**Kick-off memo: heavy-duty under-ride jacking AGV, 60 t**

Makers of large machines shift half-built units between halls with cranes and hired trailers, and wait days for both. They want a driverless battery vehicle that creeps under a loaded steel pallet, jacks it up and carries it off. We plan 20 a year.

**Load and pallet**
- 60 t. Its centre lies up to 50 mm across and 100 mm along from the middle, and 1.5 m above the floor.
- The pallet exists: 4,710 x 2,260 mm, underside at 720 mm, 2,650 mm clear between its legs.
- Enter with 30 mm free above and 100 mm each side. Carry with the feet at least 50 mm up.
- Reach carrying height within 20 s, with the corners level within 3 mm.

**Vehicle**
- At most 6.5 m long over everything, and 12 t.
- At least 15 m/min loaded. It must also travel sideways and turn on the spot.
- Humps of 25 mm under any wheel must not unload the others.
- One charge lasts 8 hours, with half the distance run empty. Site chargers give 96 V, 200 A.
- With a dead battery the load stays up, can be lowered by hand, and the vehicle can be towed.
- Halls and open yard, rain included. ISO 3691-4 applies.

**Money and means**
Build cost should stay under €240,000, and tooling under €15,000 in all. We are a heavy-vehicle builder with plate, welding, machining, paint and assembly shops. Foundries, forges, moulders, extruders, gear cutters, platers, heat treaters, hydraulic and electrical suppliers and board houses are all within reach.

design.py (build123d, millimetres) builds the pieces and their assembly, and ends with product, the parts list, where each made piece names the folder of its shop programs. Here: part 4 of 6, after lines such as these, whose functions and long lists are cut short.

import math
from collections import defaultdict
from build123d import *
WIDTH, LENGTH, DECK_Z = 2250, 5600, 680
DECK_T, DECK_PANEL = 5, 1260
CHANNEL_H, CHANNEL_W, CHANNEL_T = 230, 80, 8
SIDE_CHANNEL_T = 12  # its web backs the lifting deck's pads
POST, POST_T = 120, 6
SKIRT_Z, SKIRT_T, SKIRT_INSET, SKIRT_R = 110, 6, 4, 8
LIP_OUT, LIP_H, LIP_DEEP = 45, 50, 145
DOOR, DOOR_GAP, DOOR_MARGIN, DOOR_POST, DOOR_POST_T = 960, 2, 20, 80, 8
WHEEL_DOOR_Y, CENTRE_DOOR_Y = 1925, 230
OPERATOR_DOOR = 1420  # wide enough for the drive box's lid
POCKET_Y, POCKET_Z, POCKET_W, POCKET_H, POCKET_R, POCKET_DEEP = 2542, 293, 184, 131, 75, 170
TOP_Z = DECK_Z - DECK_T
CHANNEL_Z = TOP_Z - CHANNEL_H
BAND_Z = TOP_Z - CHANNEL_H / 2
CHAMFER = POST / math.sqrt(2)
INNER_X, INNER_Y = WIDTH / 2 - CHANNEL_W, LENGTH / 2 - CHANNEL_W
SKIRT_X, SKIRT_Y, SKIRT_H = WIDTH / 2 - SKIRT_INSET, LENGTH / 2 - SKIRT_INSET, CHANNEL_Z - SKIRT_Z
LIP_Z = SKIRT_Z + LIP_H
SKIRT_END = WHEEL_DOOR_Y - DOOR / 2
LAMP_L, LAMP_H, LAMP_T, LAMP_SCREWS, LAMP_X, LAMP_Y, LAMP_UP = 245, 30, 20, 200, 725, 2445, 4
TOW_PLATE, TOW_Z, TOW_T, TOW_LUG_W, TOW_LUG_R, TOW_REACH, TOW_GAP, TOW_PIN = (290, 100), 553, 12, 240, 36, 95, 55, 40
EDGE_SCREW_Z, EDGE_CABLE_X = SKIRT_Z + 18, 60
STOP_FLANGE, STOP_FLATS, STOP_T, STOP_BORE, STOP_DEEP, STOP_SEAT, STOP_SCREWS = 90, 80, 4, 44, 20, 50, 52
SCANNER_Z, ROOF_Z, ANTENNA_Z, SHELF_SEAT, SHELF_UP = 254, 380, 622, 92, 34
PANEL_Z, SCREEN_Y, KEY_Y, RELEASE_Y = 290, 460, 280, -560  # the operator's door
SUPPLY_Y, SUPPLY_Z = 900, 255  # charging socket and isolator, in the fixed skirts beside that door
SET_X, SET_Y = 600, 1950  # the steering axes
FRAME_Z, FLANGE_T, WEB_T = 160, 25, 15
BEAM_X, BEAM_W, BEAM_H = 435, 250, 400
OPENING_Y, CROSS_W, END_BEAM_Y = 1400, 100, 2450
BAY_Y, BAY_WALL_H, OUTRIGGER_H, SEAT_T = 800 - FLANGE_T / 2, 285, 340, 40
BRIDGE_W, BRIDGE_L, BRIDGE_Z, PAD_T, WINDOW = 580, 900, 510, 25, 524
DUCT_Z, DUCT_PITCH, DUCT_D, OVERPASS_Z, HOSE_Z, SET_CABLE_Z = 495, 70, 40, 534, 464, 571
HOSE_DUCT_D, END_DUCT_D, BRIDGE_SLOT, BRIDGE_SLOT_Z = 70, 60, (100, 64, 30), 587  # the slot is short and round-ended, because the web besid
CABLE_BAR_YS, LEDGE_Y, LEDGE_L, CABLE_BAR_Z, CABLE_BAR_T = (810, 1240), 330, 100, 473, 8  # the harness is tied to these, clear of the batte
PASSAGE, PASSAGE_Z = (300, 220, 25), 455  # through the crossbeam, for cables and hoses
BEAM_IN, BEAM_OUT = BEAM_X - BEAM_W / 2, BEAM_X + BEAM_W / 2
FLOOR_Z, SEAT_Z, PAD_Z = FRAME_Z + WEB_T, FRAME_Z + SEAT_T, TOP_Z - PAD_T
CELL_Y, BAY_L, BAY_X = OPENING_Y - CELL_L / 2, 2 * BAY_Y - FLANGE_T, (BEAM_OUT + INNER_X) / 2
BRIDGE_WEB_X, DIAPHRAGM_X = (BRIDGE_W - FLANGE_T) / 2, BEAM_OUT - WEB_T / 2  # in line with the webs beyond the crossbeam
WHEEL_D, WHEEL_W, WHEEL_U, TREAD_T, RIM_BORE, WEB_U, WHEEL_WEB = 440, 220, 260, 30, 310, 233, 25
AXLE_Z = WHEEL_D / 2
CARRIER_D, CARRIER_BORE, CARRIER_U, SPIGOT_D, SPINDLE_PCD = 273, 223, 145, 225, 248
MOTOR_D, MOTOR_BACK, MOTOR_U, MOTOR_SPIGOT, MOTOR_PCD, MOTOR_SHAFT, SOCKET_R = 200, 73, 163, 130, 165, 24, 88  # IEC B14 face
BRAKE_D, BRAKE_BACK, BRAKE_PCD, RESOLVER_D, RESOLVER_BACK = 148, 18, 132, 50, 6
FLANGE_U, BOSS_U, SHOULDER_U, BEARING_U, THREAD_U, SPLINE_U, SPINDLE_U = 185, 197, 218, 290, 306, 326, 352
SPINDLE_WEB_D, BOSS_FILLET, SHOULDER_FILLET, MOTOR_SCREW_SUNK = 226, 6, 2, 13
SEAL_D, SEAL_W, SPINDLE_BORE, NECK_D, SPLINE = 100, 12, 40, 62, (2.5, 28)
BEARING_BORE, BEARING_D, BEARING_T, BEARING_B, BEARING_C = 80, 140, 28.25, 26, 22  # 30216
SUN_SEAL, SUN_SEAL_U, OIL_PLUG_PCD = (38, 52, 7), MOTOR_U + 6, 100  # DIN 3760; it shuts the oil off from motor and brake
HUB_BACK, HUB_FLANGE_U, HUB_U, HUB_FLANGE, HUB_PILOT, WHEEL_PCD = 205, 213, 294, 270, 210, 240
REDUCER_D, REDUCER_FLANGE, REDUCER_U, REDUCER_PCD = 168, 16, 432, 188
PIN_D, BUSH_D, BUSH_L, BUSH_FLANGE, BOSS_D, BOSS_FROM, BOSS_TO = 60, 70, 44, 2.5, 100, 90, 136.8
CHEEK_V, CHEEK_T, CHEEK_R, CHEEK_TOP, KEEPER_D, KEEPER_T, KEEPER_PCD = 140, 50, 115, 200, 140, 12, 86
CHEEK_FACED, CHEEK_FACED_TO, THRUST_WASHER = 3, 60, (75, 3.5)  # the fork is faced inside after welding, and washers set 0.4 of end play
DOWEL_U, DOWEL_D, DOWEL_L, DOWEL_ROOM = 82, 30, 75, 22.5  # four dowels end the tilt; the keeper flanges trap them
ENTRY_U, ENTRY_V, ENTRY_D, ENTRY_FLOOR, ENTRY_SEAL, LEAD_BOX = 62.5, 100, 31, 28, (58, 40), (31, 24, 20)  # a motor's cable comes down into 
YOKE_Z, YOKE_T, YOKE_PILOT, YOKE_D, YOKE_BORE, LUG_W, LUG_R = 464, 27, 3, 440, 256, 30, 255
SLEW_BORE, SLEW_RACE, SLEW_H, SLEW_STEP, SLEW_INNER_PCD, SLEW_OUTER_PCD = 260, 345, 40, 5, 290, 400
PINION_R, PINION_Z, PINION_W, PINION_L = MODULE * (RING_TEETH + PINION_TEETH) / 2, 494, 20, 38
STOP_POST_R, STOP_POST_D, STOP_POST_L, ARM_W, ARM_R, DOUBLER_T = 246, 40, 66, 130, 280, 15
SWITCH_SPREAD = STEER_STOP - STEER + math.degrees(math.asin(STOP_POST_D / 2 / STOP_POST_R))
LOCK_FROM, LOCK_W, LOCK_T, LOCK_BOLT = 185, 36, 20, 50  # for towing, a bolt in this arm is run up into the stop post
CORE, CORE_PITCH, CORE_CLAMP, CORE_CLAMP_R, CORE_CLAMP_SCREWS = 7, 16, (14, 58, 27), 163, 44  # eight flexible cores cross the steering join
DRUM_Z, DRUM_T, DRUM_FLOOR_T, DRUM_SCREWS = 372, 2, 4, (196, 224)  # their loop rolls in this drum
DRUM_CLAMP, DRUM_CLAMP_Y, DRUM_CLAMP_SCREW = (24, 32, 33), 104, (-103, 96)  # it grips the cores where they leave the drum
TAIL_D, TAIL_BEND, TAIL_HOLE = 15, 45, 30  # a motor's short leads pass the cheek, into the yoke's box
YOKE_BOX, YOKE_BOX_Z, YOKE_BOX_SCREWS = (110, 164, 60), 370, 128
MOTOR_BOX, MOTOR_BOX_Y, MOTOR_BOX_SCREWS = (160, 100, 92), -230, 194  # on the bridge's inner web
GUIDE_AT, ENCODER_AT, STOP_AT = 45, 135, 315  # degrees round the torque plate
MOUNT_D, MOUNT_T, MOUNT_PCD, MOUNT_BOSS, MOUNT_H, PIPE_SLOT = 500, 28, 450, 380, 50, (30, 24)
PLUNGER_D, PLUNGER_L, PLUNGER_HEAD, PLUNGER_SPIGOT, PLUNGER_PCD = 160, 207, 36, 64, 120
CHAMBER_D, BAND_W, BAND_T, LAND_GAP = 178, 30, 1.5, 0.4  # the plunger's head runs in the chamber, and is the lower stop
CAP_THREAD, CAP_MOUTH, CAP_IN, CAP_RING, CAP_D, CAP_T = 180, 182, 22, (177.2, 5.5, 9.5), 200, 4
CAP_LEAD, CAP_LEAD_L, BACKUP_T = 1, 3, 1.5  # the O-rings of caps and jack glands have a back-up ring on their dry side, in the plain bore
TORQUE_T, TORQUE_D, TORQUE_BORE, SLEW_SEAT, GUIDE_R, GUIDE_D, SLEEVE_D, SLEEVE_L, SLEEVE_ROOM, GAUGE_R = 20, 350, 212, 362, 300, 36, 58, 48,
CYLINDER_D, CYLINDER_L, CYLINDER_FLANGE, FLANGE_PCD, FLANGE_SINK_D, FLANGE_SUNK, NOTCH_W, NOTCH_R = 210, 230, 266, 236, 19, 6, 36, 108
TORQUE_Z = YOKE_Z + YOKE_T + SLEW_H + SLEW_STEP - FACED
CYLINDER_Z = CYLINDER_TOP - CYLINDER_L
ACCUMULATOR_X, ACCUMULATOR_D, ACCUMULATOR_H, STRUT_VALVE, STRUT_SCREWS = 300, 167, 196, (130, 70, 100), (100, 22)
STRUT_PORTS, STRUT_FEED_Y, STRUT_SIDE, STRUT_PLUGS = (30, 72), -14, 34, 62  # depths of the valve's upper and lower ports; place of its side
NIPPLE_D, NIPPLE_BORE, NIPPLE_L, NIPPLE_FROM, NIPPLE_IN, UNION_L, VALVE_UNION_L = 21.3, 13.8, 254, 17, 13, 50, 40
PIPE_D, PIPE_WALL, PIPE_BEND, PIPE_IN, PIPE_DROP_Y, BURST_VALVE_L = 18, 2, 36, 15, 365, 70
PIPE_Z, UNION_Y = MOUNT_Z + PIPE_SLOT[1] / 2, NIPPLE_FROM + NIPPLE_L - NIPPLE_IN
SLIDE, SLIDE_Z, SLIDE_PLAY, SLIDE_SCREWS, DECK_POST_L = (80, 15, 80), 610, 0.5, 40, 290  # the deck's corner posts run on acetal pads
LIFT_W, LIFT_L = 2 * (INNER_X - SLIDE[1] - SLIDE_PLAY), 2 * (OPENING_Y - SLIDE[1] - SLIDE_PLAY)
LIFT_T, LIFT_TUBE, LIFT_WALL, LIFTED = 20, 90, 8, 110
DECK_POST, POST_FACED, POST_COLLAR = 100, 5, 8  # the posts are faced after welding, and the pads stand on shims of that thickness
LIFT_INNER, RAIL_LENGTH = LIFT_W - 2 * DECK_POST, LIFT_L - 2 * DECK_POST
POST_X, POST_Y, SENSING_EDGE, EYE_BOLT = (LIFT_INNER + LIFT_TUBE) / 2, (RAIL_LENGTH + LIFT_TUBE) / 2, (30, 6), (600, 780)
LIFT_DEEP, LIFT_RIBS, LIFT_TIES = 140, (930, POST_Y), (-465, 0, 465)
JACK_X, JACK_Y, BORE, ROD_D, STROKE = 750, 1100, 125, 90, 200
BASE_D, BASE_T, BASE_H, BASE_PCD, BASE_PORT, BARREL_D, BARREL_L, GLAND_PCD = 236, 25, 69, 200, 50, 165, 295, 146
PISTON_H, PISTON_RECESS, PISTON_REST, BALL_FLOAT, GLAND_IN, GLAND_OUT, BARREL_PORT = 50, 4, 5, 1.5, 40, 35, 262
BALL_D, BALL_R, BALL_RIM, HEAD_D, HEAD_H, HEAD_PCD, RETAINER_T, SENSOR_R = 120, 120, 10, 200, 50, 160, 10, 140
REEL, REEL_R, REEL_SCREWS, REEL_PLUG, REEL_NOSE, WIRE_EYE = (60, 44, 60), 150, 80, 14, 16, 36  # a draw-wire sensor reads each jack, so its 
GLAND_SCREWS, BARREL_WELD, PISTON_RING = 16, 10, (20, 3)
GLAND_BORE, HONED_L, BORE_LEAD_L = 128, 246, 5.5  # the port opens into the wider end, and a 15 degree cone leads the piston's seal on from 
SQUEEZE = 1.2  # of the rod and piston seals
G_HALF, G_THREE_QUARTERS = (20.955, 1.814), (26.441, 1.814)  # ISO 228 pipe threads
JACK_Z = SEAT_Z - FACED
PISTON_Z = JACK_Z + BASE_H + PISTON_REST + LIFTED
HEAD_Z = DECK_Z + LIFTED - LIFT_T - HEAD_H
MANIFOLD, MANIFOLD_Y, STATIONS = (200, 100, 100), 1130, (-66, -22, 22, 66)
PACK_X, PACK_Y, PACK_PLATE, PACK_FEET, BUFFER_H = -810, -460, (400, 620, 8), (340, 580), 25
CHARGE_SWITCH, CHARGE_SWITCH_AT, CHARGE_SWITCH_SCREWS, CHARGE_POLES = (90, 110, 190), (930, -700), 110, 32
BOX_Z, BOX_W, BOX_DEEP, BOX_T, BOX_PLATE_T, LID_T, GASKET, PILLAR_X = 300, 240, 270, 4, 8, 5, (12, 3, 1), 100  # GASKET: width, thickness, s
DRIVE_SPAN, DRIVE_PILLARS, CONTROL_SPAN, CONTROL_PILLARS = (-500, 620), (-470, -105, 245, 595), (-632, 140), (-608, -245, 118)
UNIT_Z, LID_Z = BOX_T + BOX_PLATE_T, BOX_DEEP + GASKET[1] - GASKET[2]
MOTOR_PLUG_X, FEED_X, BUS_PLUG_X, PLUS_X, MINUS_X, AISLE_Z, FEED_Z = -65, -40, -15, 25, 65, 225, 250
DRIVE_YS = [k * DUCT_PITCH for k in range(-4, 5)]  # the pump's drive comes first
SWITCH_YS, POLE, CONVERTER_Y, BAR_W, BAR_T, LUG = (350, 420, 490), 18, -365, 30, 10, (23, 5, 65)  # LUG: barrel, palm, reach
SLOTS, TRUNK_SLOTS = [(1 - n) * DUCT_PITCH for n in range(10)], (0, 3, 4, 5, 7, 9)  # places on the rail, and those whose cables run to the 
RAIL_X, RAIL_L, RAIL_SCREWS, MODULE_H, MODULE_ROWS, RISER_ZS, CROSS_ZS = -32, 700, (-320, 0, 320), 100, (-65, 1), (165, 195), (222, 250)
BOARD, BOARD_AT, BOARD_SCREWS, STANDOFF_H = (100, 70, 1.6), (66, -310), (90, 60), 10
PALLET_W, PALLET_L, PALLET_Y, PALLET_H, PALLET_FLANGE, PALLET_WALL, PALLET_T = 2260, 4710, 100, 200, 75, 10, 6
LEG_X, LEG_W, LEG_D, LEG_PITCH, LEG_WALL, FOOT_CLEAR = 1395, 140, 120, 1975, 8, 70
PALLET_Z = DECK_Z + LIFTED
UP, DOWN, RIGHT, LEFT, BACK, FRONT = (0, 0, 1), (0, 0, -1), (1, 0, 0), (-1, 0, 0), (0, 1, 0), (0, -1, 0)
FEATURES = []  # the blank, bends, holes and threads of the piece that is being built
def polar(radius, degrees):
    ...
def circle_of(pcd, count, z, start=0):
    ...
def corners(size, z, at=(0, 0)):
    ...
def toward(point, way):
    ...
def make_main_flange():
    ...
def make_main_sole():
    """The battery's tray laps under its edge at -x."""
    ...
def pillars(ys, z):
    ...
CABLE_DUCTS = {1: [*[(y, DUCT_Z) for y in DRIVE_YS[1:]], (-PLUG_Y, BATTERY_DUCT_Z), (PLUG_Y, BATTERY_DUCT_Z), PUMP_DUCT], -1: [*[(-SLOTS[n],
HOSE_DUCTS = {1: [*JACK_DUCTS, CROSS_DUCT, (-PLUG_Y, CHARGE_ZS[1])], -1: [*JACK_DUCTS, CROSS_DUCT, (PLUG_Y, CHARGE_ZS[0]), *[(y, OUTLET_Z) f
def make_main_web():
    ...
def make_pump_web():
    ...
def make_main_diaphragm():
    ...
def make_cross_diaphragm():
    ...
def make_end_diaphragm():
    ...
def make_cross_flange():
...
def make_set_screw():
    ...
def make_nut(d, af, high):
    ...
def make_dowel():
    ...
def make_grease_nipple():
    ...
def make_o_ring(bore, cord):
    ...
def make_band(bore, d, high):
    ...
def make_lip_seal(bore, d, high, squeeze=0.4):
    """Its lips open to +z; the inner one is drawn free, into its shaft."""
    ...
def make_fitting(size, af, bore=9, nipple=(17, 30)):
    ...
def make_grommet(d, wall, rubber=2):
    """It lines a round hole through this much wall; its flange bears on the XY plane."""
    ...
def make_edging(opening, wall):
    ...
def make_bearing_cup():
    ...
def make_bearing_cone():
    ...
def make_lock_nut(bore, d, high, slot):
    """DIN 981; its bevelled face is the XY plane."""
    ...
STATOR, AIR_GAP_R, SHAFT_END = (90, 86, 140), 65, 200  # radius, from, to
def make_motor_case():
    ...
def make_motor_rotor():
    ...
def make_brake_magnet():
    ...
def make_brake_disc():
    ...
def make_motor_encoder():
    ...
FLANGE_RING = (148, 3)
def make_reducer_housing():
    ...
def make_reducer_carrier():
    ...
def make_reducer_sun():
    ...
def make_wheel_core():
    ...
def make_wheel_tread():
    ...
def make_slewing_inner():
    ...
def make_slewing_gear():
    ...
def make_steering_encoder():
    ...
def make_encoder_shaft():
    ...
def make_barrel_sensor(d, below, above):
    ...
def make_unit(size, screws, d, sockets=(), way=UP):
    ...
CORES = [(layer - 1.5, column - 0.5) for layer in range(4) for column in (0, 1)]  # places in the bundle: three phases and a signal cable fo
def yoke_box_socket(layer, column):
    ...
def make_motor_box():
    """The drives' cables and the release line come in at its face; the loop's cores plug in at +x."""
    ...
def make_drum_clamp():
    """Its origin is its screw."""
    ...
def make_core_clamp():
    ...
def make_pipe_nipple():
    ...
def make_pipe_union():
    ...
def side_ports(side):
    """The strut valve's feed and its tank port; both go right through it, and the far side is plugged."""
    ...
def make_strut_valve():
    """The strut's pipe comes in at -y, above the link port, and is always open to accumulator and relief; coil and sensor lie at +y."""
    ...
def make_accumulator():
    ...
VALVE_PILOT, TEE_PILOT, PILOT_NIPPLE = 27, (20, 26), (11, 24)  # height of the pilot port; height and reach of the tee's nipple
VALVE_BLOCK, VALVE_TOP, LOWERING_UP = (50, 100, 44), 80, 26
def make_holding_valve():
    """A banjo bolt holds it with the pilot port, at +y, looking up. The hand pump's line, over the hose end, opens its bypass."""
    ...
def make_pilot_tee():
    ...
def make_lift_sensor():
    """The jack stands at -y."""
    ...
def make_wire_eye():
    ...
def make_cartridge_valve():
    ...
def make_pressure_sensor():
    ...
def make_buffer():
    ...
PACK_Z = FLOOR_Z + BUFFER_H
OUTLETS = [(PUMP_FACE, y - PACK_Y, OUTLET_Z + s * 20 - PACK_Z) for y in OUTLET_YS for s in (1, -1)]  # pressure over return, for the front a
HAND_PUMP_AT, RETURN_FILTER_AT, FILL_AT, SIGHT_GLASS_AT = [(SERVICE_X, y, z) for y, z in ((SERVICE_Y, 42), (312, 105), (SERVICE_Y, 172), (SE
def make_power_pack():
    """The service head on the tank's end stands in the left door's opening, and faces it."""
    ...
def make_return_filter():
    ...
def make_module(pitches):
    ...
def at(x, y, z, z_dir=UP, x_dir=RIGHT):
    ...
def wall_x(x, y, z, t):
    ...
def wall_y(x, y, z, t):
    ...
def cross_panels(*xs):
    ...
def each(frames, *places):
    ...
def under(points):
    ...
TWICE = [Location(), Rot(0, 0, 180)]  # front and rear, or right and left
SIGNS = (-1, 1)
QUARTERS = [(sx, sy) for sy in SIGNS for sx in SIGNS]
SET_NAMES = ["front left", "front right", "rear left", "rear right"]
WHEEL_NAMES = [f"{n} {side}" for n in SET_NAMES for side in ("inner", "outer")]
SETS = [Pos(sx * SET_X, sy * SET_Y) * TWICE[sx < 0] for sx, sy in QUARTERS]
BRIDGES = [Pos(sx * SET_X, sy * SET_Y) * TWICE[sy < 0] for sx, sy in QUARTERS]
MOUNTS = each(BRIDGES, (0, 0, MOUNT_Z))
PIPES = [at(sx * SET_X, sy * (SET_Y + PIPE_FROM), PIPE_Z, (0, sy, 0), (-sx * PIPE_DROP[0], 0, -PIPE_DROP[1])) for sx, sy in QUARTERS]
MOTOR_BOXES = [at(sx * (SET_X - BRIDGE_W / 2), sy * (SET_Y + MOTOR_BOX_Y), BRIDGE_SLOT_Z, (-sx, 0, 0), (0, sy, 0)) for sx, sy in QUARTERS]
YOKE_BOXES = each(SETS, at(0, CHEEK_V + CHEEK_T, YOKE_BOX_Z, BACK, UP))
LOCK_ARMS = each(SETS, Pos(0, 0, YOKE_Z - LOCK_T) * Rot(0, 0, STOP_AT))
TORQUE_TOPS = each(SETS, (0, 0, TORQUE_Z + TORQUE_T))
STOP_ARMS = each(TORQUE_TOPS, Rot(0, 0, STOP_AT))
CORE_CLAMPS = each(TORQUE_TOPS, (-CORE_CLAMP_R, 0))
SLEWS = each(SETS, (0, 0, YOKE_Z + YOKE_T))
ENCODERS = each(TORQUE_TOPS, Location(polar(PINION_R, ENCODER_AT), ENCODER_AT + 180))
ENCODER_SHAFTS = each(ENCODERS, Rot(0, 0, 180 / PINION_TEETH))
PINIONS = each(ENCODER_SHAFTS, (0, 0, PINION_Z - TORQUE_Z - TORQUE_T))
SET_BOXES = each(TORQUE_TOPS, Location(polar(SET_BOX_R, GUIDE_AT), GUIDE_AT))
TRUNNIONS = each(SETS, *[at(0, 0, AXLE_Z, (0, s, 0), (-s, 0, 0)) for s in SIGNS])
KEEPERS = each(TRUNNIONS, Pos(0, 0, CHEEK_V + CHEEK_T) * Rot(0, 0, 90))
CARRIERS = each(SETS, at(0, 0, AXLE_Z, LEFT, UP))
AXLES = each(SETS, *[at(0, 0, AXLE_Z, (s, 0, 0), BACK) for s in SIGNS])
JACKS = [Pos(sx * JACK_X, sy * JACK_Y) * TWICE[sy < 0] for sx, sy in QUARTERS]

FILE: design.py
HEADS = [Pos(sx * JACK_X, sy * JACK_Y) * TWICE[sx < 0] for sx, sy in QUARTERS]
REELS = each(HEADS, at(-REEL_R, 0, SEAT_Z, UP, BACK))
BARRELS = each(JACKS, (0, 0, JACK_Z + BASE_H))
HOLDING_VALVES = each(JACKS, at(0, BARREL_D / 2 - SPOTFACE[1], JACK_Z + BASE_PORT, BACK, LEFT))
GLANDS = each(BARRELS, (0, 0, BARREL_L - GLAND_IN))
PISTONS = each(JACKS, (0, 0, PISTON_Z))
CYLINDERS = each(SETS, (0, 0, CYLINDER_Z))
MANIFOLDS = [Pos(0, s * MANIFOLD_Y, FLOOR_Z) * TWICE[s < 0] for s in SIGNS]
VALVE_BOXES = [at(0, s * VALVE_BOX_Y, FLOOR_Z, UP, BACK) for s in SIGNS]
FRONT_RIGHT, FRONT_LEFT = [Location((s * (WIDTH / 2 - CHAMFER), CHAMFER - LENGTH / 2), s * 45) for s in (1, -1)]
ANTENNA_CORNERS, PLAIN_CORNERS = each(TWICE, FRONT_RIGHT), each(TWICE, FRONT_LEFT)
STOPS = each(ANTENNA_CORNERS + PLAIN_CORNERS, at(0, -POST / 2, BAND_Z, FRONT))
BUTTONS = each(STOPS, (0, 0, STOP_T - STOP_DEEP))
CRADLES, ROOFS = [each(ANTENNA_CORNERS, (0, SKIRT_INSET - POST / 2, z)) for z in (SCANNER_Z, ROOF_Z)]
ANTENNA_SHELVES = each(ANTENNA_CORNERS, (0, -POST / 2, ANTENNA_Z))
END_CHANNELS, SIDE_CHANNELS = each(TWICE, at(0, -INNER_Y, BAND_Z, FRONT)), each(TWICE, at(INNER_X, 0, BAND_Z, RIGHT, BACK))
LAMPS = each(END_CHANNELS, *[(s * LAMP_X, LAMP_UP, CHANNEL_T) for s in SIGNS]) + each(SIDE_CHANNELS, *[(s * LAMP_Y, LAMP_UP, SIDE_CHANNEL_T) for s in SIGNS])
EDGES = each(TWICE, (0, -LENGTH / 2 - LIP_OUT, EDGE_SCREW_Z))
WHEEL_DOORS = each(TWICE, *[wall_x(SKIRT_X - SKIRT_T / 2, s * WHEEL_DOOR_Y, SKIRT_Z, SKIRT_T) for s in SIGNS])
RIGHT_DOOR, LEFT_DOOR = [turn * wall_x(SKIRT_X - SKIRT_T / 2, y, SKIRT_Z, SKIRT_T) for turn, y in zip(TWICE, (0, -CENTRE_DOOR_Y))]

DOORS = [*[(door, DOOR) for door in (*WHEEL_DOORS, LEFT_DOOR)], (RIGHT_DOOR, OPERATOR_DOOR)]
ON_PANEL = {y: RIGHT_DOOR * Pos(*on_operator_door(y), SKIRT_T) for y in (SCREEN_Y, KEY_Y, RELEASE_Y)}
ON_SKIRTS = [at(SKIRT_X, s * SUPPLY_Y, SUPPLY_Z, RIGHT, BACK) for s in SIGNS]
ON_CHARGER = LEFT_DOOR * Pos(*CHARGER_ON_DOOR, SKIRT_T)
CHARGE_SWITCHES = [at(s * CHARGE_SWITCH_AT[0], s * CHARGE_SWITCH_AT[1], FLOOR_Z, UP, BACK) for s in SIGNS]
END_SOLES = each(TWICE, at(0, -END_BEAM_Y, CHANNEL_Z, DOWN))
STRUT_VALVES = [END_SOLES[sy > 0] * Pos(-sx * sy * ACCUMULATOR_X, 0) for sx, sy in QUARTERS]
LINK_PORTS = each(STRUT_VALVES, toward((0, -STRUT_VALVE[1] / 2, STRUT_PORTS[1]), FRONT))
FEED_PORTS, SPARE_PORTS = [[valve * toward(p, (s * sx * sy, 0, 0)) for valve, (sx, sy) in zip(STRUT_VALVES, QUARTERS) for p in side_ports(s * sx * sy)] for s in (1, -1)]
SLIDE_PADS = [place for sx, sy in QUARTERS for place in (at(sx * (INNER_X - POST_FACED - SLIDE[1] / 2), sy * POST_Y, SLIDE_Z - SLIDE[2] / 2, UP, (0, -sx, 0)),
                                                         at(sx * POST_X, sy * (OPENING_Y - POST_FACED - SLIDE[1] / 2), SLIDE_Z - SLIDE[2] / 2, UP, (sy, 0, 0)))]
PACK = Pos(PACK_X, PACK_Y, PACK_Z)
DRIVE_BOX, CONTROL_BOX = each(TWICE, at(BEAM_OUT, 0, BOX_Z, RIGHT, DOWN))
HOOD = at(-BOX_W / 2, 0, 0, RIGHT, DOWN)
BOX_PILLARS = each([DRIVE_BOX], *pillars(DRIVE_PILLARS, 0)) + each([CONTROL_BOX], *pillars(CONTROL_PILLARS, 0))
BOARD_PLACE = at(*BOARD_AT, UNIT_Z + STANDOFF_H, UP, BACK)
TERMINALS = [*[(x, y) for x in (PLUS_X, MINUS_X) for y in DRIVE_YS], *[(PLUS_X, y + s * POLE) for y in SWITCH_YS for s in SIGNS][:-1]]
LUGS = each([DRIVE_BOX], Pos(*MINUS_LUG) * TWICE[1], PLUS_LUG)
PALLET = Pos(0, PALLET_Y)
LEG_YS = (-LEG_PITCH, 0, LEG_PITCH)
LEGS = each(each([PALLET], *TWICE), *[(LEG_X, y, FOOT_CLEAR) for y in LEG_YS])
RIB_Z, RAIL_Z, TOW_Y = PALLET_Z - LIFT_T - LIFT_TUBE / 2, PALLET_Z - LIFT_T - LIFT_DEEP / 2, -INNER_Y - CHANNEL_T
SIDE_STRIP = (POST_X + SENSING_EDGE[0] / 2, 0, RAIL_Z - LIFT_DEEP / 2 - SENSING_EDGE[1])  # they stop the deck if a hand is under its rim
END_STRIP = (0, -POST_Y - SENSING_EDGE[0] / 2, RIB_Z - LIFT_TUBE / 2 - SENSING_EDGE[1])

STRUT, YOKE, PINION, ROCKER = [[f"{n} {part}" for n in SET_NAMES] for part in ("strut", "yoke", "pinion", "rocker")]
WHEEL, ROTOR = [[f"{n} {part}" for n in WHEEL_NAMES] for part in ("wheel", "rotor")]
JACK = [f"{n} jack" for n in SET_NAMES]
SLABS, BLOCKS = [f"slab {k}" for k in (1, 2, 3, 4)], [f"block {k}" for k in (1, 2, 3)]
DECK = ["deck"]

COPIES, BODIES, THREADS, BOXES, SCREWS = {}, defaultdict(list), {}, {}, {}


def copies(name, make, places, bodies=("frame",), *sizes):
    """The copies of one piece, shared evenly among the bodies."""
    FEATURES.clear()
    piece = make(*sizes)
    THREADS[name] = [{"male": f["male"], "d": f["d"], "pitch": f["pitch"], "from": f["start"], "to": f["end"]} for f in FEATURES if f["kind"] == "thread"]
    COPIES[name], BOXES[name] = places, piece.bounding_box(optimal=False)
    for k in range(len(places)):
        BODIES[bodies[k * len(bodies) // len(places)]].append(f"{name}-{k + 1}")
    return [type(piece)(piece.wrapped.Moved(place.wrapped)) for place in places]


def glands(box, table, *kinds):
    return [box * toward(p, table[kind][2]) for kind in kinds for p in table[kind][1]]


def module(name, first, last):
    """A unit on the control box's rail, from one slot to another."""
    return copies(name, make_module, each([CONTROL_BOX], (RAIL_X, (SLOTS[first] + SLOTS[last]) / 2, UNIT_Z)), FRAME, last - first + 1)


def screws(name, d, length, places, bodies=("frame",), standard="ISO4762"):
    SCREWS[name] = f"{standard} M{d}x{length}"
    return copies(name, {"ISO4762": make_cap_screw, "ISO4017": make_hex_bolt, "ISO7380": make_button_screw, "ISO10642": make_countersunk_screw}[standard], places, bodies, d, length)


FRAME = ("frame",)

if __name__ == "__main__":
    assembly = Compound(children=[
        *copies("Main sole", make_main_sole, each(TWICE, (BEAM_X, 0, FRAME_Z))),  # Main sole
        *copies("Main flange", make_main_flange, each(TWICE, (BEAM_X, 0, FRAME_Z + BEAM_H - FLANGE_T))),  # Main flange
        *copies("Main web", make_main_web, [wall_x(BEAM_X + s * (BEAM_W - WEB_T) / 2, 0, FRAME_Z + FLANGE_T, WEB_T) for s in SIGNS]),  # Main web
        *copies("Pump web", make_pump_web, [wall_x(s * (BEAM_W - WEB_T) / 2 - BEAM_X, 0, FRAME_Z + FLANGE_T, WEB_T) for s in SIGNS]),  # Pump web
        *copies("Main diaphragm", make_main_diaphragm, [wall_y(s * BEAM_X, y, FRAME_Z + FLANGE_T, WEB_T) for s in SIGNS for y in (-JACK_Y, -BAY_Y, BAY_Y, JACK_Y)]),  # Main diaphragm
        *copies("Cross flange", make_cross_flange, each(TWICE, *[(0, -OPENING_Y - CROSS_W / 2, z) for z in (FRAME_Z, TOP_Z - FLANGE_T)], (0, -END_BEAM_Y, TOP_Z - FLANGE_T))),  # Cross flange
        *copies("Cross web", make_cross_web, each(TWICE, wall_y(0, -OPENING_Y - WEB_T / 2, CROSS_FOOT, WEB_T))),  # Cross web
        *copies("Passage panel", make_passage_panel, cross_panels(0)),  # Passage panel
        *copies("Bridge panel", make_bridge_panel, cross_panels(-SET_X, SET_X)),  # Bridge panel
        *copies("Outer panel", make_outer_panel, cross_panels(*[s * (INNER_X - OUTER_PANEL / 2) for s in SIGNS])),  # Outer panel
        *copies("Cross diaphragm", make_cross_diaphragm, each(TWICE, *[wall_x(s * DIAPHRAGM_X, -OPENING_Y - CROSS_W / 2, CROSS_FOOT, FLANGE_T) for s in SIGNS])),  # Cross diaphragm
        *copies("End sole", make_end_sole, each(TWICE, (0, -END_BEAM_Y, CHANNEL_Z))),  # End sole
        *copies("End web", make_end_web, each(TWICE, wall_y(0, (CROSS_W - WEB_T) / 2 - END_BEAM_Y, CHANNEL_Z + FLANGE_T, WEB_T))),  # End web
        *copies("End closer", make_end_closer, each(TWICE, wall_y(0, (WEB_T - CROSS_W) / 2 - END_BEAM_Y, CHANNEL_Z + FLANGE_T, WEB_T))),  # End closer
        *copies("End diaphragm", make_end_diaphragm, each(TWICE, *[wall_x(sx * SET_X + s * BRIDGE_WEB_X, -END_BEAM_Y, CHANNEL_Z + FLANGE_T, FLANGE_T) for sx, s in QUARTERS])),  # End diaphragm
        *copies("Bay wall", make_bay_wall, [wall_y(0, s * BAY_Y, FRAME_Z, FLANGE_T) for s in SIGNS]),  # Bay wall
        *copies("Cable bar", make_cable_bar, [Pos(0, s * y, CABLE_BAR_Z) for s in SIGNS for y in CABLE_BAR_YS]),  # Cable bar
        *copies("Cable ledge", make_cable_ledge, [Pos(sx * (BEAM_IN - LEDGE_L / 2), sy * LEDGE_Y, CABLE_BAR_Z) for sx, sy in QUARTERS]),  # Cable ledge
        *copies("Cell floor", make_cell_floor, [Pos(0, s * CELL_Y, FRAME_Z) * TWICE[s < 0] for s in SIGNS]),  # Cell floor
        *copies("Outrigger", make_outrigger, [wall_y(sx * BAY_X, sy * BAY_Y, FRAME_Z, FLANGE_T) for sx, sy in QUARTERS]),  # Outrigger
        *copies("Drive floor", make_drive_floor, [Pos(BAY_X, 0, FRAME_Z)]),  # Drive floor
        *copies("Control floor", make_control_floor, [Pos(-BAY_X, 0, FRAME_Z)]),  # Control floor
        *copies("Jack seat", make_jack_seat, [Pos(sx * JACK_X, sy * CELL_Y, FRAME_Z) * TWICE[sx < 0] for sx, sy in QUARTERS]),  # Jack seat
        *copies("Jack web", make_jack_web, [wall_x(sx * (BEAM_OUT + SEAT_W + WEB_T / 2), sy * CELL_Y, FRAME_Z, WEB_T) for sx, sy in QUARTERS]),  # Jack web
        *copies("Knee sole", make_knee_sole, each(BRIDGES, (0, -BRIDGE_L / 2, BRIDGE_Z))),  # Knee sole
        *copies("Bridge sole", make_bridge_sole, each(BRIDGES, (0, 0, BRIDGE_Z))),  # Bridge sole
        *copies("Bridge web", make_bridge_web, each(BRIDGES, *[wall_x(s * BRIDGE_WEB_X, 0, 0, FLANGE_T) for s in SIGNS])),  # Bridge web
        *copies("Wheel pad", make_wheel_pad, each(BRIDGES, (0, 0, PAD_Z))),  # Wheel pad
        *copies("Side channel", make_side_channel, SIDE_CHANNELS),  # Side channel
        *copies("End channel", make_end_channel, END_CHANNELS),  # End channel
        *copies("Corner post", make_corner_post, each(PLAIN_CORNERS, (0, 0, CHANNEL_Z))),  # Corner post
        *copies("Antenna post", make_antenna_post, each(ANTENNA_CORNERS, (0, 0, CHANNEL_Z))),  # Antenna post
        *copies("End wall", make_end_wall, each(TWICE, at(0, -SKIRT_Y, (LIP_Z + CHANNEL_Z) / 2, BACK))),  # End wall
        *copies("Lip", make_lip, each(TWICE, at(0, SKIRT_R + SKIRT_T - LENGTH / 2 - LIP_OUT, LIP_Z, DOWN))),  # Lip
        *copies("Lip cap", make_lip_cap, [wall_x(sx * (SKIRT_X - SKIRT_T / 2), sy * (LENGTH / 2 + LIP_OUT - LIP_DEEP / 2), SKIRT_Z, SKIRT_T) for sx, sy in QUARTERS]),  # Lip cap
        *copies("Long skirt", make_long_skirt, [wall_x(SKIRT_T / 2 - SKIRT_X, LONG_SKIRT / 2 - SKIRT_END, SKIRT_Z, SKIRT_T)]),  # Long skirt
        *copies("Short skirt", make_short_skirt, [wall_x(SKIRT_T / 2 - SKIRT_X, SKIRT_END - SHORT_SKIRT / 2, SKIRT_Z, SKIRT_T)]),  # Short skirt
        *copies("Panel skirt", make_panel_skirt, [at(SKIRT_X - (s > 0) * SKIRT_T, s * (SKIRT_END - PANEL_SKIRT / 2), SKIRT_Z, (s, 0, 0), (0, s, 0)) for s in SIGNS]),  # Panel skirt
        *copies("Door post", make_door_post, [door * Pos(s * (width / 2 - DOOR_MARGIN), 0, -DOOR_POST_T) for door, width in DOORS for s in SIGNS]),  # Door post
        *copies("Pocket hood", make_pocket_hood, [at(sx * (SKIRT_X - SKIRT_T - POCKET_DEEP / 2), sy * POCKET_Y, POCKET_Z + POCKET_H + SKIRT_T, DOWN) for sx, sy in QUARTERS]),  # Pocket hood
        *copies("Pocket floor", make_pocket_floor, [Pos(sx * (SKIRT_X - SKIRT_T - POCKET_DEEP / 2), sy * POCKET_Y, POCKET_Z - SKIRT_T) for sx, sy in QUARTERS]),  # Pocket floor
        *copies("Pocket back", make_pocket_back, [wall_x(sx * (SKIRT_X - SKIRT_T - POCKET_DEEP - WEB_T / 2), sy * POCKET_Y, POCKET_Z - 20, WEB_T) for sx, sy in QUARTERS]),  # Pocket back
        *copies("Checker deck", make_checker_deck, each(TWICE, (0, (DECK_PANEL - LENGTH) / 2, TOP_Z))),  # Checker deck
        *copies("Deck strip", make_deck_strip, each(TWICE, (INNER_X + CHANNEL_W / 2, 0, TOP_Z))),  # Deck strip
        *copies("Deck coaming", make_deck_coaming, each(TWICE, (0, -(OPENING_Y + COAMING_Y) / 2, TOP_Z))),  # Deck coaming
        *copies("Tow plate", make_tow_plate, each(TWICE, at(0, TOW_Y, TOW_Z, FRONT))),  # Tow plate
        *copies("Tow tie", make_tow_tie, each(TWICE, *[wall_x(s * TOW_LUG_W / 2, -(INNER_Y + END_BEAM_Y + CROSS_W / 2) / 2, TOW_Z, WEB_T) for s in SIGNS])),  # Tow tie
        *copies("Tow lug", make_tow_lug, each(TWICE, *[(0, TOW_Y - TOW_T - TOW_REACH, z) for z in (TOW_Z - TOW_GAP / 2 - TOW_T, TOW_Z + TOW_GAP / 2)])),  # Tow lug
        *copies("Tow pin", make_tow_pin, each(TWICE, (0, TOW_Y - TOW_T - TOW_REACH, TOW_Z + TOW_GAP / 2 + TOW_T))),  # Tow pin
        *copies("Wheel door", make_wheel_door, WHEEL_DOORS),  # Wheel door
        *copies("Operator door", make_operator_door, [RIGHT_DOOR]),  # Operator door
        *copies("Charging door", make_charging_door, [LEFT_DOOR]),  # Charging door
        *screws("Door screw", 6, 12, [door * Pos(x, z, SKIRT_T) for door, width in DOORS for x, z in door_screws(width)], FRAME, "ISO7380"),  # Door screw

        *copies("Mount flange", make_mount_flange, MOUNTS),  # Mount flange
        *copies("Plunger", make_plunger, MOUNTS),  # Plunger
        *screws("Plunger screw", 20, 60, each(MOUNTS, *plunger_screws(MOUNT_H - 21))),  # Plunger screw
        *copies("Head band", make_band, each(MOUNTS, (0, 0, HEAD_BAND[1])), FRAME, HEAD_BAND[0], CHAMBER_D - 0.1, BAND_W),  # Head band
        *copies("Pipe nipple", make_pipe_nipple, each(BRIDGES, at(0, NIPPLE_FROM, PIPE_Z, BACK))),  # Pipe nipple
        *copies("Pipe union", make_pipe_union, each(BRIDGES, at(0, UNION_Y, PIPE_Z, BACK))),  # Pipe union
        *copies("Strut pipe", make_strut_pipe, PIPES),  # Strut pipe
        *screws("Mount bolt", 20, 50, each(MOUNTS, *under(circle_of(MOUNT_PCD, 16, 0, 11.25))), FRAME, "ISO4017"),  # Mount bolt
        *copies("Guide shaft", make_guide_shaft, each(MOUNTS, *circle_of(2 * GUIDE_R, 2, 0, GUIDE_AT))),  # Guide shaft
        *copies("Spring cylinder", make_spring_cylinder, CYLINDERS, STRUT),  # Spring cylinder
        *copies("Cylinder cap", make_cylinder_cap, CYLINDERS, STRUT),  # Cylinder cap
        *copies("Cap O-ring", make_o_ring, each(CYLINDERS, (0, 0, sum(CAP_RING[1:]) / 2)), STRUT, 177, 3),  # Cap O-ring
        *copies("Cap back-up ring", make_band, each(CYLINDERS, (0, 0, CAP_RING[1] - BACKUP_T)), STRUT, CAP_RING[0], CAP_MOUTH, BACKUP_T),  # Cap back-up ring
        *copies("Plunger band", make_band, each(CYLINDERS, (0, 0, SPRING_BAND[1])), STRUT, PLUNGER_D, SPRING_BAND[0], BAND_W),  # Plunger band
        *copies("Plunger seal", make_lip_seal, each(CYLINDERS, at(0, 0, SPRING_SEAL[2], DOWN)), STRUT, PLUNGER_D, SPRING_SEAL[0], 11, SQUEEZE),  # Plunger seal
        *copies("Plunger wiper", make_lip_seal, each(CYLINDERS, (0, 0, SPRING_WIPER[1])), STRUT, PLUNGER_D, SPRING_WIPER[0], 6),  # Plunger wiper
        *copies("Torque plate", make_torque_plate, each(SETS, (0, 0, TORQUE_Z)), STRUT),  # Torque plate
        *screws("Flange screw", 12, 40, each(SETS, *under(strut_screws(FLANGE_PCD, TORQUE_Z + FLANGE_SUNK))), STRUT),  # Flange screw
        *copies("Guide sleeve", make_guide_sleeve, each(SETS, *circle_of(2 * GUIDE_R, 2, TORQUE_Z, GUIDE_AT)), STRUT),  # Guide sleeve
        *copies("Stop post", make_stop_post, each(SETS, (*polar(STOP_POST_R, STOP_AT), TORQUE_Z)), STRUT),  # Stop post
        *copies("Stop doubler", make_stop_doubler, STOP_ARMS, STRUT),  # Stop doubler
        *copies("Limit switch", make_barrel_sensor, each(TORQUE_TOPS, *[polar(STOP_POST_R, STOP_AT + s * SWITCH_SPREAD) for s in SIGNS]), STRUT, 12, TORQUE_Z + TORQUE_T - YOKE_Z - YOKE_T - 2, 16),  # Limit switch
        *copies("Stroke sensor", make_barrel_sensor, each(TORQUE_TOPS, polar(GAUGE_R, ENCODER_AT)), STRUT, 18, 36, 22),  # Stroke sensor
        *copies("Set box", make_unit, SET_BOXES, STRUT, (78, 40, 26), SET_BOX_SCREWS, 4),  # Set box
        *screws("Set box screw", 4, 12, each(SET_BOXES, *circle_of(SET_BOX_SCREWS, 2, 4)), STRUT),  # Set box screw
        *copies("Core clamp", make_core_clamp, CORE_CLAMPS, STRUT),  # Core clamp
        *screws("Core clamp screw", 4, 30, each(CORE_CLAMPS, *circle_of(CORE_CLAMP_SCREWS, 2, CORE_CLAMP[2] - 5, 90)), STRUT),  # Core clamp screw
        *copies("Steering encoder", make_steering_encoder, ENCODERS, STRUT),  # Steering encoder
        *screws("Steering encoder screw", 4, 12, each(ENCODERS, *circle_of(ENCODER_SCREWS, 2, 3)), STRUT),  # Steering encoder screw
        *copies("Encoder shaft", make_encoder_shaft, ENCODER_SHAFTS, PINION),  # Encoder shaft
        *copies("Encoder pinion", make_encoder_pinion, PINIONS, PINION),  # Encoder pinion
        *copies("Pinion screw", make_set_screw, each(PINIONS, toward((12.5, 0, PINION_L - 8), RIGHT)), PINION),  # Pinion screw
        *copies("Slewing inner ring", make_slewing_inner, SLEWS, STRUT),  # Slewing inner ring
        *screws("Inner ring screw", 12, 40, each(TORQUE_TOPS, *strut_screws(SLEW_INNER_PCD, 0)), STRUT),  # Inner ring screw
        *copies("Slewing gear ring", make_slewing_gear, SLEWS, YOKE),  # Slewing gear ring
        *screws("Gear ring screw", 12, 50, each(SLEWS, *gear_screws(SLEW_H - 13)), YOKE),  # Gear ring screw
        *copies("Yoke ring", make_yoke_ring, each(SETS, (0, 0, YOKE_Z)), YOKE),  # Yoke ring
        *copies("Yoke cheek", make_yoke_cheek, each(TRUNNIONS, (0, 0, CHEEK_V)), YOKE),  # Yoke cheek
        *copies("Lock arm", make_lock_arm, LOCK_ARMS, YOKE),  # Lock arm
        *screws("Lock bolt", 16, LOCK_BOLT, each(LOCK_ARMS, at(STOP_POST_R, 0, LOCK_T - LOCK_BOLT, DOWN)), YOKE, "ISO4017"),  # Lock bolt
        *copies("Lock nut", make_nut, each(LOCK_ARMS, at(STOP_POST_R, 0, 0, DOWN)), YOKE, 16, 24, 14.8),  # Lock nut
        *copies("Cheek sleeve", make_band, each(SETS, *[toward((s * ENTRY_U, CHEEK_V, AXLE_Z + TAIL_UP), BACK) for s in SIGNS]), YOKE, TAIL_HOLE - 4, TAIL_HOLE + 0.5, CHEEK_T),  # Cheek sleeve
        *copies("Yoke box", make_unit, YOKE_BOXES, YOKE, YOKE_BOX, YOKE_BOX_SCREWS, 6, [yoke_box_socket(*core) for core in CORES], FRONT),  # Yoke box
        *screws("Yoke box screw", 6, 16, each(YOKE_BOXES, *circle_of(YOKE_BOX_SCREWS, 2, 4)), YOKE),  # Yoke box screw
        *copies("Motor box", make_motor_box, MOTOR_BOXES),  # Motor box
        *screws("Motor box screw", 6, 16, each(MOTOR_BOXES, *circle_of(MOTOR_BOX_SCREWS, 2, 4))),  # Motor box screw
        *copies("Cable drum", make_cable_drum, each(SETS, (0, 0, DRUM_Z)), YOKE),  # Cable drum
        *copies("Drum floor", make_drum_floor, each(SETS, (0, 0, DRUM_Z - DRUM_FLOOR_T)), YOKE),  # Drum floor
        *screws("Drum screw", 6, 110, each(SETS, *under(corners(DRUM_SCREWS, DRUM_Z - DRUM_FLOOR_T))), YOKE),  # Drum screw
        *copies("Drum clamp", make_drum_clamp, each(SETS, (*DRUM_CLAMP_SCREW, DRUM_Z)), YOKE),  # Drum clamp
        *screws("Drum clamp screw", 5, 16, each(SETS, *under([(*DRUM_CLAMP_SCREW, DRUM_Z - DRUM_FLOOR_T)])), YOKE),  # Drum clamp screw
        *copies("Rocker pin", make_rocker_pin, KEEPERS, YOKE),  # Rocker pin
        *copies("Thrust washer", make_band, each(TRUNNIONS, (0, 0, CHEEK_V + CHEEK_FACED - THRUST_WASHER[1])), YOKE, PIN_D + 0.2, *THRUST_WASHER),  # Thrust washer
        *screws("Keeper screw", 10, 30, each(KEEPERS, *circle_of(KEEPER_PCD, 4, KEEPER_T, 45)), YOKE),  # Keeper screw
        *copies("Grease nipple", make_grease_nipple, each(KEEPERS, (0, 0, KEEPER_T)), YOKE),  # Grease nipple
        *copies("Rocker dowel", make_dowel, each(TRUNNIONS, *circle_of(2 * DOWEL_U, 2, CHEEK_V + CHEEK_T - DOWEL_L)), YOKE),  # Rocker dowel
        *copies("Carrier tube", make_carrier_tube, CARRIERS, ROCKER),  # Carrier tube
        *copies("Cable seal", make_band, each(CARRIERS, *[toward((ENTRY_SEAL[0], ENTRY_V, s * ENTRY_U), RIGHT) for s in SIGNS]), ROCKER, TAIL_D, ENTRY_D + 2.5, ENTRY_SEAL[1]),  # Cable seal
        *copies("Drain plug", make_fitting, each(CARRIERS, toward((1 - CARRIER_D / 2, 0, 0), LEFT)), ROCKER, (12, 1.5), 17, 3, (10, 14)),  # Drain plug
        *copies("Trunnion boss", make_trunnion_boss, each(TRUNNIONS, (0, 0, BOSS_FROM)), ROCKER),  # Trunnion boss
        *copies("Rocker bush", make_rocker_bush, each(TRUNNIONS, (0, 0, BOSS_TO)), ROCKER),  # Rocker bush
        *copies("Spindle", make_spindle, AXLES, ROCKER),  # Spindle
        *screws("Spindle screw", 12, 60, each(AXLES, *spindle_screws(FLANGE_U)), ROCKER),  # Spindle screw

        *copies("Sun seal", make_lip_seal, each(AXLES, (0, 0, SUN_SEAL_U)), ROCKER, SUN_SEAL[0], SUN_SEAL[1] + 0.2, SUN_SEAL[2]),  # Sun seal
        *copies("Motor case", make_motor_case, AXLES, ROCKER),  # Motor case
        *copies("Motor stator", make_band, each(AXLES, (0, 0, STATOR[1])), ROCKER, 2 * AIR_GAP_R + 1, 2 * STATOR[0], STATOR[2] - STATOR[1]),  # Motor stator
        *copies("Motor rotor", make_motor_rotor, AXLES, ROTOR),  # Motor rotor
        *screws("Motor screw", 10, 35, each(AXLES, *circle_of(MOTOR_PCD, 4, BOSS_U - MOTOR_SCREW_SUNK)), ROCKER),  # Motor screw
        *copies("Brake magnet", make_brake_magnet, AXLES, ROCKER),  # Brake magnet
        *copies("Brake disc", make_brake_disc, AXLES, ROTOR),  # Brake disc
        *screws("Brake screw", 6, 65, each(AXLES, *under(circle_of(BRAKE_PCD, 3, BRAKE_BACK))), ROCKER),  # Brake screw
        *copies("Motor encoder", make_motor_encoder, AXLES, ROCKER),  # Motor encoder
        *screws("Motor encoder screw", 3, 8, each(AXLES, *under(circle_of(RESOLVER_D + 12, 2, BRAKE_BACK - 3, 90))), ROCKER),  # Motor encoder screw
        *copies("Hub", make_hub, AXLES, WHEEL),  # Hub
        *copies("Bearing cup", make_bearing_cup, each(AXLES, at(0, 0, SHOULDER_U + BEARING_T, DOWN), (0, 0, BEARING_U - BEARING_T)), WHEEL),  # Bearing cup
        *copies("Bearing cone", make_bearing_cone, each(AXLES, at(0, 0, SHOULDER_U + BEARING_T, DOWN), (0, 0, BEARING_U - BEARING_T)), ROCKER),  # Bearing cone
        *copies("Bearing spacer", make_bearing_spacer, each(AXLES, (0, 0, SHOULDER_U + BEARING_B)), ROCKER),  # Bearing spacer
        *copies("Bearing nut", make_lock_nut, each(AXLES, (0, 0, BEARING_U)), ROCKER, BEARING_BORE, 105, 15, (8, 3.5)),  # Bearing nut
        *copies("Hub seal", make_lip_seal, each(AXLES, (0, 0, HUB_BACK)), WHEEL, SEAL_D, BEARING_D, SEAL_W),  # Hub seal
        *copies("Reducer housing", make_reducer_housing, AXLES, WHEEL),  # Reducer housing
        *copies("Reducer carrier", make_reducer_carrier, AXLES, ROCKER),  # Reducer carrier
        *copies("Reducer sun", make_reducer_sun, AXLES, ROTOR),  # Reducer sun
        *copies("Reducer O-ring", make_o_ring, each(AXLES, (0, 0, HUB_U + 1.15)), WHEEL, *FLANGE_RING),  # Reducer O-ring
        *screws("Reducer screw", 12, 35, each(AXLES, *circle_of(REDUCER_PCD, 10, HUB_U + REDUCER_FLANGE, 18)), WHEEL),  # Reducer screw
        *copies("Oil plug", make_oil_plug, each(AXLES, *circle_of(OIL_PLUG_PCD, 2, REDUCER_U)), WHEEL),  # Oil plug
        *copies("Wheel core", make_wheel_core, AXLES, WHEEL),  # Wheel core
        *copies("Wheel tread", make_wheel_tread, AXLES, WHEEL),  # Wheel tread
        *screws("Wheel bolt", 16, 45, each(AXLES, *circle_of(WHEEL_PCD, 10, WEB_U + WHEEL_WEB)), WHEEL),  # Wheel bolt

        *copies("Jack base", make_jack_base, each(JACKS, (0, 0, JACK_Z))),  # Jack base
        *copies("Jack barrel", make_jack_barrel, BARRELS),  # Jack barrel
        *screws("Jack screw", 16, 55, each(JACKS, *circle_of(BASE_PCD, 8, JACK_Z + BASE_T, 22.5))),  # Jack screw
        *copies("Jack gland", make_jack_gland, GLANDS),  # Jack gland
        *screws("Gland screw", 8, 40, each(GLANDS, *gland_screws(GLAND_IN + GLAND_OUT - 10))),  # Gland screw
        *copies("Gland O-ring", make_o_ring, each(GLANDS, (0, 0, sum(GLAND_RING[1:]) / 2)), FRAME, 121, 4),  # Gland O-ring
        *copies("Gland back-up ring", make_band, each(GLANDS, (0, 0, GLAND_RING[2])), FRAME, GLAND_RING[0], GLAND_BORE, BACKUP_T),  # Gland back-up ring
        *copies("Rod band", make_band, each(GLANDS, (0, 0, ROD_BAND[1])), FRAME, ROD_D, ROD_BAND[0], ROD_BAND[2] - ROD_BAND[1]),  # Rod band
        *copies("Rod seal", make_lip_seal, each(GLANDS, at(0, 0, ROD_SEAL[2], DOWN)), FRAME, ROD_D, ROD_SEAL[0], 10, SQUEEZE),  # Rod seal
        *copies("Rod wiper", make_lip_seal, each(GLANDS, (0, 0, ROD_WIPER[1])), FRAME, ROD_D, ROD_WIPER[0], 6),  # Rod wiper
        *copies("Holding valve", make_holding_valve, HOLDING_VALVES),  # Holding valve
        *copies("Pilot fitting", make_fitting, each(HOLDING_VALVES, toward((0, VALVE_TOP, VALVE_PILOT), BACK)), FRAME, (10, 1), 14, 4, PILOT_NIPPLE),  # Pilot fitting
        *copies("Jack fitting", make_pilot_tee, each(BARRELS, at(0, SPOTFACE[1] - BARREL_D / 2, BARREL_PORT, FRONT, DOWN))),  # Jack fitting
        *copies("Jack piston", make_jack_piston, PISTONS, JACK),  # Jack piston
        *copies("Piston seal", make_band, each(PISTONS, (0, 0, PISTON_SEAL[1])), JACK, PISTON_SEAL[0], BORE + 2 * SQUEEZE, PISTON_SEAL[2] - PISTON_SEAL[1]),  # Piston seal
        *copies("Piston band", make_band, each(PISTONS, (0, 0, PISTON_BAND[1])), JACK, PISTON_BAND[0], BORE - 0.1, PISTON_BAND[2] - PISTON_BAND[1]),  # Piston band
        *copies("Piston O-ring", make_o_ring, each(PISTONS, (0, 0, PISTON_H - PISTON_RECESS - 1.15)), JACK, *PISTON_RING),  # Piston O-ring
        *copies("Jack rod", make_jack_rod, each(PISTONS, (0, 0, PISTON_H - PISTON_RECESS)), JACK),  # Jack rod
        *screws("Piston screw", 20, 60, each(PISTONS, at(0, 0, 21, DOWN)), JACK),  # Piston screw
        *copies("Jack ball", make_jack_ball, each(JACKS, (0, 0, HEAD_Z + BALL_FLOAT)), JACK),  # Jack ball
        *copies("Saddle screw", make_saddle_screw, each(JACKS, (0, 0, HEAD_Z + BALL_FLOAT)), JACK),  # Saddle screw
        *copies("Jack pad", make_jack_pad, each(HEADS, (0, 0, HEAD_Z)), DECK),  # Jack pad
        *copies("Jack retainer", make_jack_retainer, each(HEADS, (0, 0, HEAD_Z - RETAINER_T)), DECK),  # Jack retainer
        *screws("Retainer screw", 10, 45, each(HEADS, *circle_of(HEAD_PCD, 4, HEAD_Z + HEAD_H - 15)), DECK),  # Retainer screw
        *copies("Lift sensor", make_lift_sensor, REELS),  # Lift sensor
        *screws("Lift sensor screw", 6, 16, each(REELS, *circle_of(REEL_SCREWS, 2, 4))),  # Lift sensor screw
        *copies("Wire eye", make_wire_eye, each(HEADS, at(-SENSOR_R, 0, HEAD_Z - RETAINER_T, DOWN)), DECK),  # Wire eye
        *copies("Lift plate", make_lift_plate, each(TWICE, (0, 0, PALLET_Z - LIFT_T)), DECK),  # Lift plate
        *copies("Deck post", make_deck_post, [Pos(sx * (LIFT_W - DECK_POST) / 2, sy * (LIFT_L - DECK_POST) / 2, PALLET_Z - LIFT_T - DECK_POST_L) * Rot(0, 0, turn) for (sx, sy), turn in zip(QUARTERS, (180, 270, 90, 0))], DECK),  # Deck post
        *copies("Lift rail", make_lift_rail, [at(s * POST_X, -RAIL_LENGTH / 2, RAIL_Z, BACK) for s in SIGNS], DECK),  # Lift rail
        *copies("Lift rib", make_lift_rib, [at(-LIFT_INNER / 2, y, RIB_Z, RIGHT, BACK) for y in sorted({s * y for y in LIFT_RIBS for s in SIGNS})], DECK),  # Lift rib
        *copies("Lift stringer", make_lift_stringer, [at(s * JACK_X, LIFT_TUBE / 2 - LIFT_RIBS[0], RAIL_Z, BACK) for s in SIGNS], DECK),  # Lift stringer
        *copies("Lift tie", make_lift_tie, [at(LIFT_TUBE / 2 - JACK_X, y, RIB_Z, RIGHT, BACK) for y in LIFT_TIES], DECK),  # Lift tie
        *screws("Deck screw", 12, 40, each(HEADS, *circle_of(HEAD_PCD, 4, PALLET_Z, 45)), DECK, "ISO10642"),  # Deck screw
        *copies("Side strip", make_strip, each(TWICE, at(*SIDE_STRIP, UP, BACK)), DECK, RAIL_LENGTH - 19),  # Side strip
        *copies("End strip", make_strip, each(TWICE, END_STRIP), DECK, LIFT_INNER - 19),  # End strip
        *copies("Slide pad", make_slide_pad, SLIDE_PADS),  # Slide pad
        *copies("Slide shim", make_slide_shim, each(SLIDE_PADS, at(0, SLIDE[1] / 2, SLIDE[2] / 2, BACK))),  # Slide shim
        *screws("Slide screw", 6, 25, each(SLIDE_PADS, *[toward((x, y + SLIDE_SUNK, z), FRONT) for x, y, z in SLIDE_HOLES]), FRAME, "ISO10642"),  # Slide screw

        *copies("Web grommet", make_edging, each(TWICE, *[wall_y(0, -OPENING_Y - CROSS_W / 2 + s * (CROSS_W - WEB_T) / 2, PASSAGE_Z, WEB_T) for s in SIGNS]), FRAME, PASSAGE, WEB_T),  # Web grommet
        *copies("Bridge grommet", make_edging, each(SETS, at(FLANGE_T - BRIDGE_W / 2, 0, BRIDGE_SLOT_Z, LEFT, BACK)), FRAME, BRIDGE_SLOT, FLANGE_T),  # Bridge grommet
        *copies("Cable duct", make_grommet, [toward((s * BEAM_IN, y, z), (-s, 0, 0)) for s in SIGNS for y, z in CABLE_DUCTS[s]], FRAME, DUCT_D, BEAM_W),  # Cable duct
        *copies("Hose duct", make_grommet, [toward((s * BEAM_IN, y, z), (-s, 0, 0)) for s in SIGNS for y, z in HOSE_DUCTS[s]], FRAME, HOSE_DUCT_D, BEAM_W),  # Hose duct
        *copies("Lamp grommet", make_grommet, each(TWICE, *[toward((s * SIDE_LAMP_DUCT, -END_BEAM_Y - CROSS_W / 2, BAND_Z + LAMP_UP), FRONT) for s in SIGNS]), FRAME, END_DUCT_D, WEB_T),  # Lamp grommet
        *copies("Manifold", make_manifold, MANIFOLDS),  # Manifold
        *screws("Manifold screw", 8, 25, each(MANIFOLDS, *under(corners(MANIFOLD_SCREWS, -WEB_T)))),  # Manifold screw
        *copies("Cartridge valve", make_cartridge_valve, each(MANIFOLDS, *[(x, 0, MANIFOLD[2]) for x in STATIONS[::3]])),  # Cartridge valve
        *copies("Trim valve", make_cartridge_valve, each(MANIFOLDS, *[(x, 0, MANIFOLD[2]) for x in STATIONS[1:3]])),  # Trim valve
        *copies("Way plug", make_way_plug, each(MANIFOLDS, *[toward(p, BACK) for p in P_WAYS])),  # Way plug
        *copies("Work fitting", make_fitting, each(MANIFOLDS, *[toward(p, BACK) for p in A_PORTS + T_PORTS], *[toward(p, FRONT) for p in B_PORTS]), FRAME, PORT, 24),  # Work fitting
        *copies("Supply fitting", make_fitting, [toward((-MANIFOLD[0] / 2, s * (MANIFOLD_Y + y), FLOOR_Z + z), LEFT) for s in SIGNS for y, z in GALLERIES], FRAME, PORT, 24),  # Supply fitting
        *copies("Port plug", make_fitting, [toward((MANIFOLD[0] / 2, s * (MANIFOLD_Y + y), FLOOR_Z + z), RIGHT) for s in SIGNS for y, z in GALLERIES], FRAME, PORT, 24, 0),  # Port plug
        *copies("Valve controller", make_unit, VALVE_BOXES, FRAME, (84, 90, 50), 104, 8, [(x, y, 50) for x in (-24, 0, 24) for y in (-30, -10, 10, 30)]),  # Valve controller
        *screws("Valve controller screw", 8, 16, each(VALVE_BOXES, *circle_of(104, 2, 4))),  # Valve controller screw
        *copies("Strut valve", make_strut_valve, STRUT_VALVES),  # Strut valve
        *copies("Accumulator", make_accumulator, each(STRUT_VALVES, (0, 0, STRUT_VALVE[2]))),  # Accumulator
        *copies("Pressure sensor", make_pressure_sensor, each(STRUT_VALVES, toward((-STRUT_SIDE, STRUT_VALVE[1] / 2, STRUT_PLUGS), BACK))),  # Pressure sensor
        *copies("Feed fitting", make_fitting, FEED_PORTS, FRAME, PORT, 24),  # Feed fitting
        *copies("Feed plug", make_fitting, SPARE_PORTS, FRAME, PORT, 24, 0),  # Feed plug
        *copies("Burst valve", make_fitting, LINK_PORTS[::2], FRAME, G_THREE_QUARTERS, 32, 15, (28, BURST_VALVE_L)),  # Burst valve
        *copies("Link plug", make_fitting, LINK_PORTS[1::2], FRAME, G_THREE_QUARTERS, 32, 0),  # Link plug
        *screws("Accumulator screw", 10, 30, each(END_SOLES, *[(x, y, 14) for x, y in END_SOLE_SCREWS["valve"]])),  # Accumulator screw
        *copies("Pack buffer", make_buffer, each([PACK], *corners(PACK_FEET, -BUFFER_H))),  # Pack buffer
        *copies("Power pack", make_power_pack, [PACK]),  # Power pack
        *copies("Pump fitting", make_fitting, each([PACK], *[toward(p, RIGHT) for p in OUTLETS]), FRAME, PORT, 24),  # Pump fitting
        *screws("Pack screw", 10, 20, each([PACK], *corners(PACK_FEET, PACK_PLATE[2]))),  # Pack screw
        *copies("Return filter", make_return_filter, [PACK * toward(RETURN_FILTER_AT, LEFT)]),  # Return filter
        *copies("Fill coupling", make_fitting, [PACK * toward(FILL_AT, LEFT)], FRAME, G_HALF, 27, 9, (24, 70)),  # Fill coupling
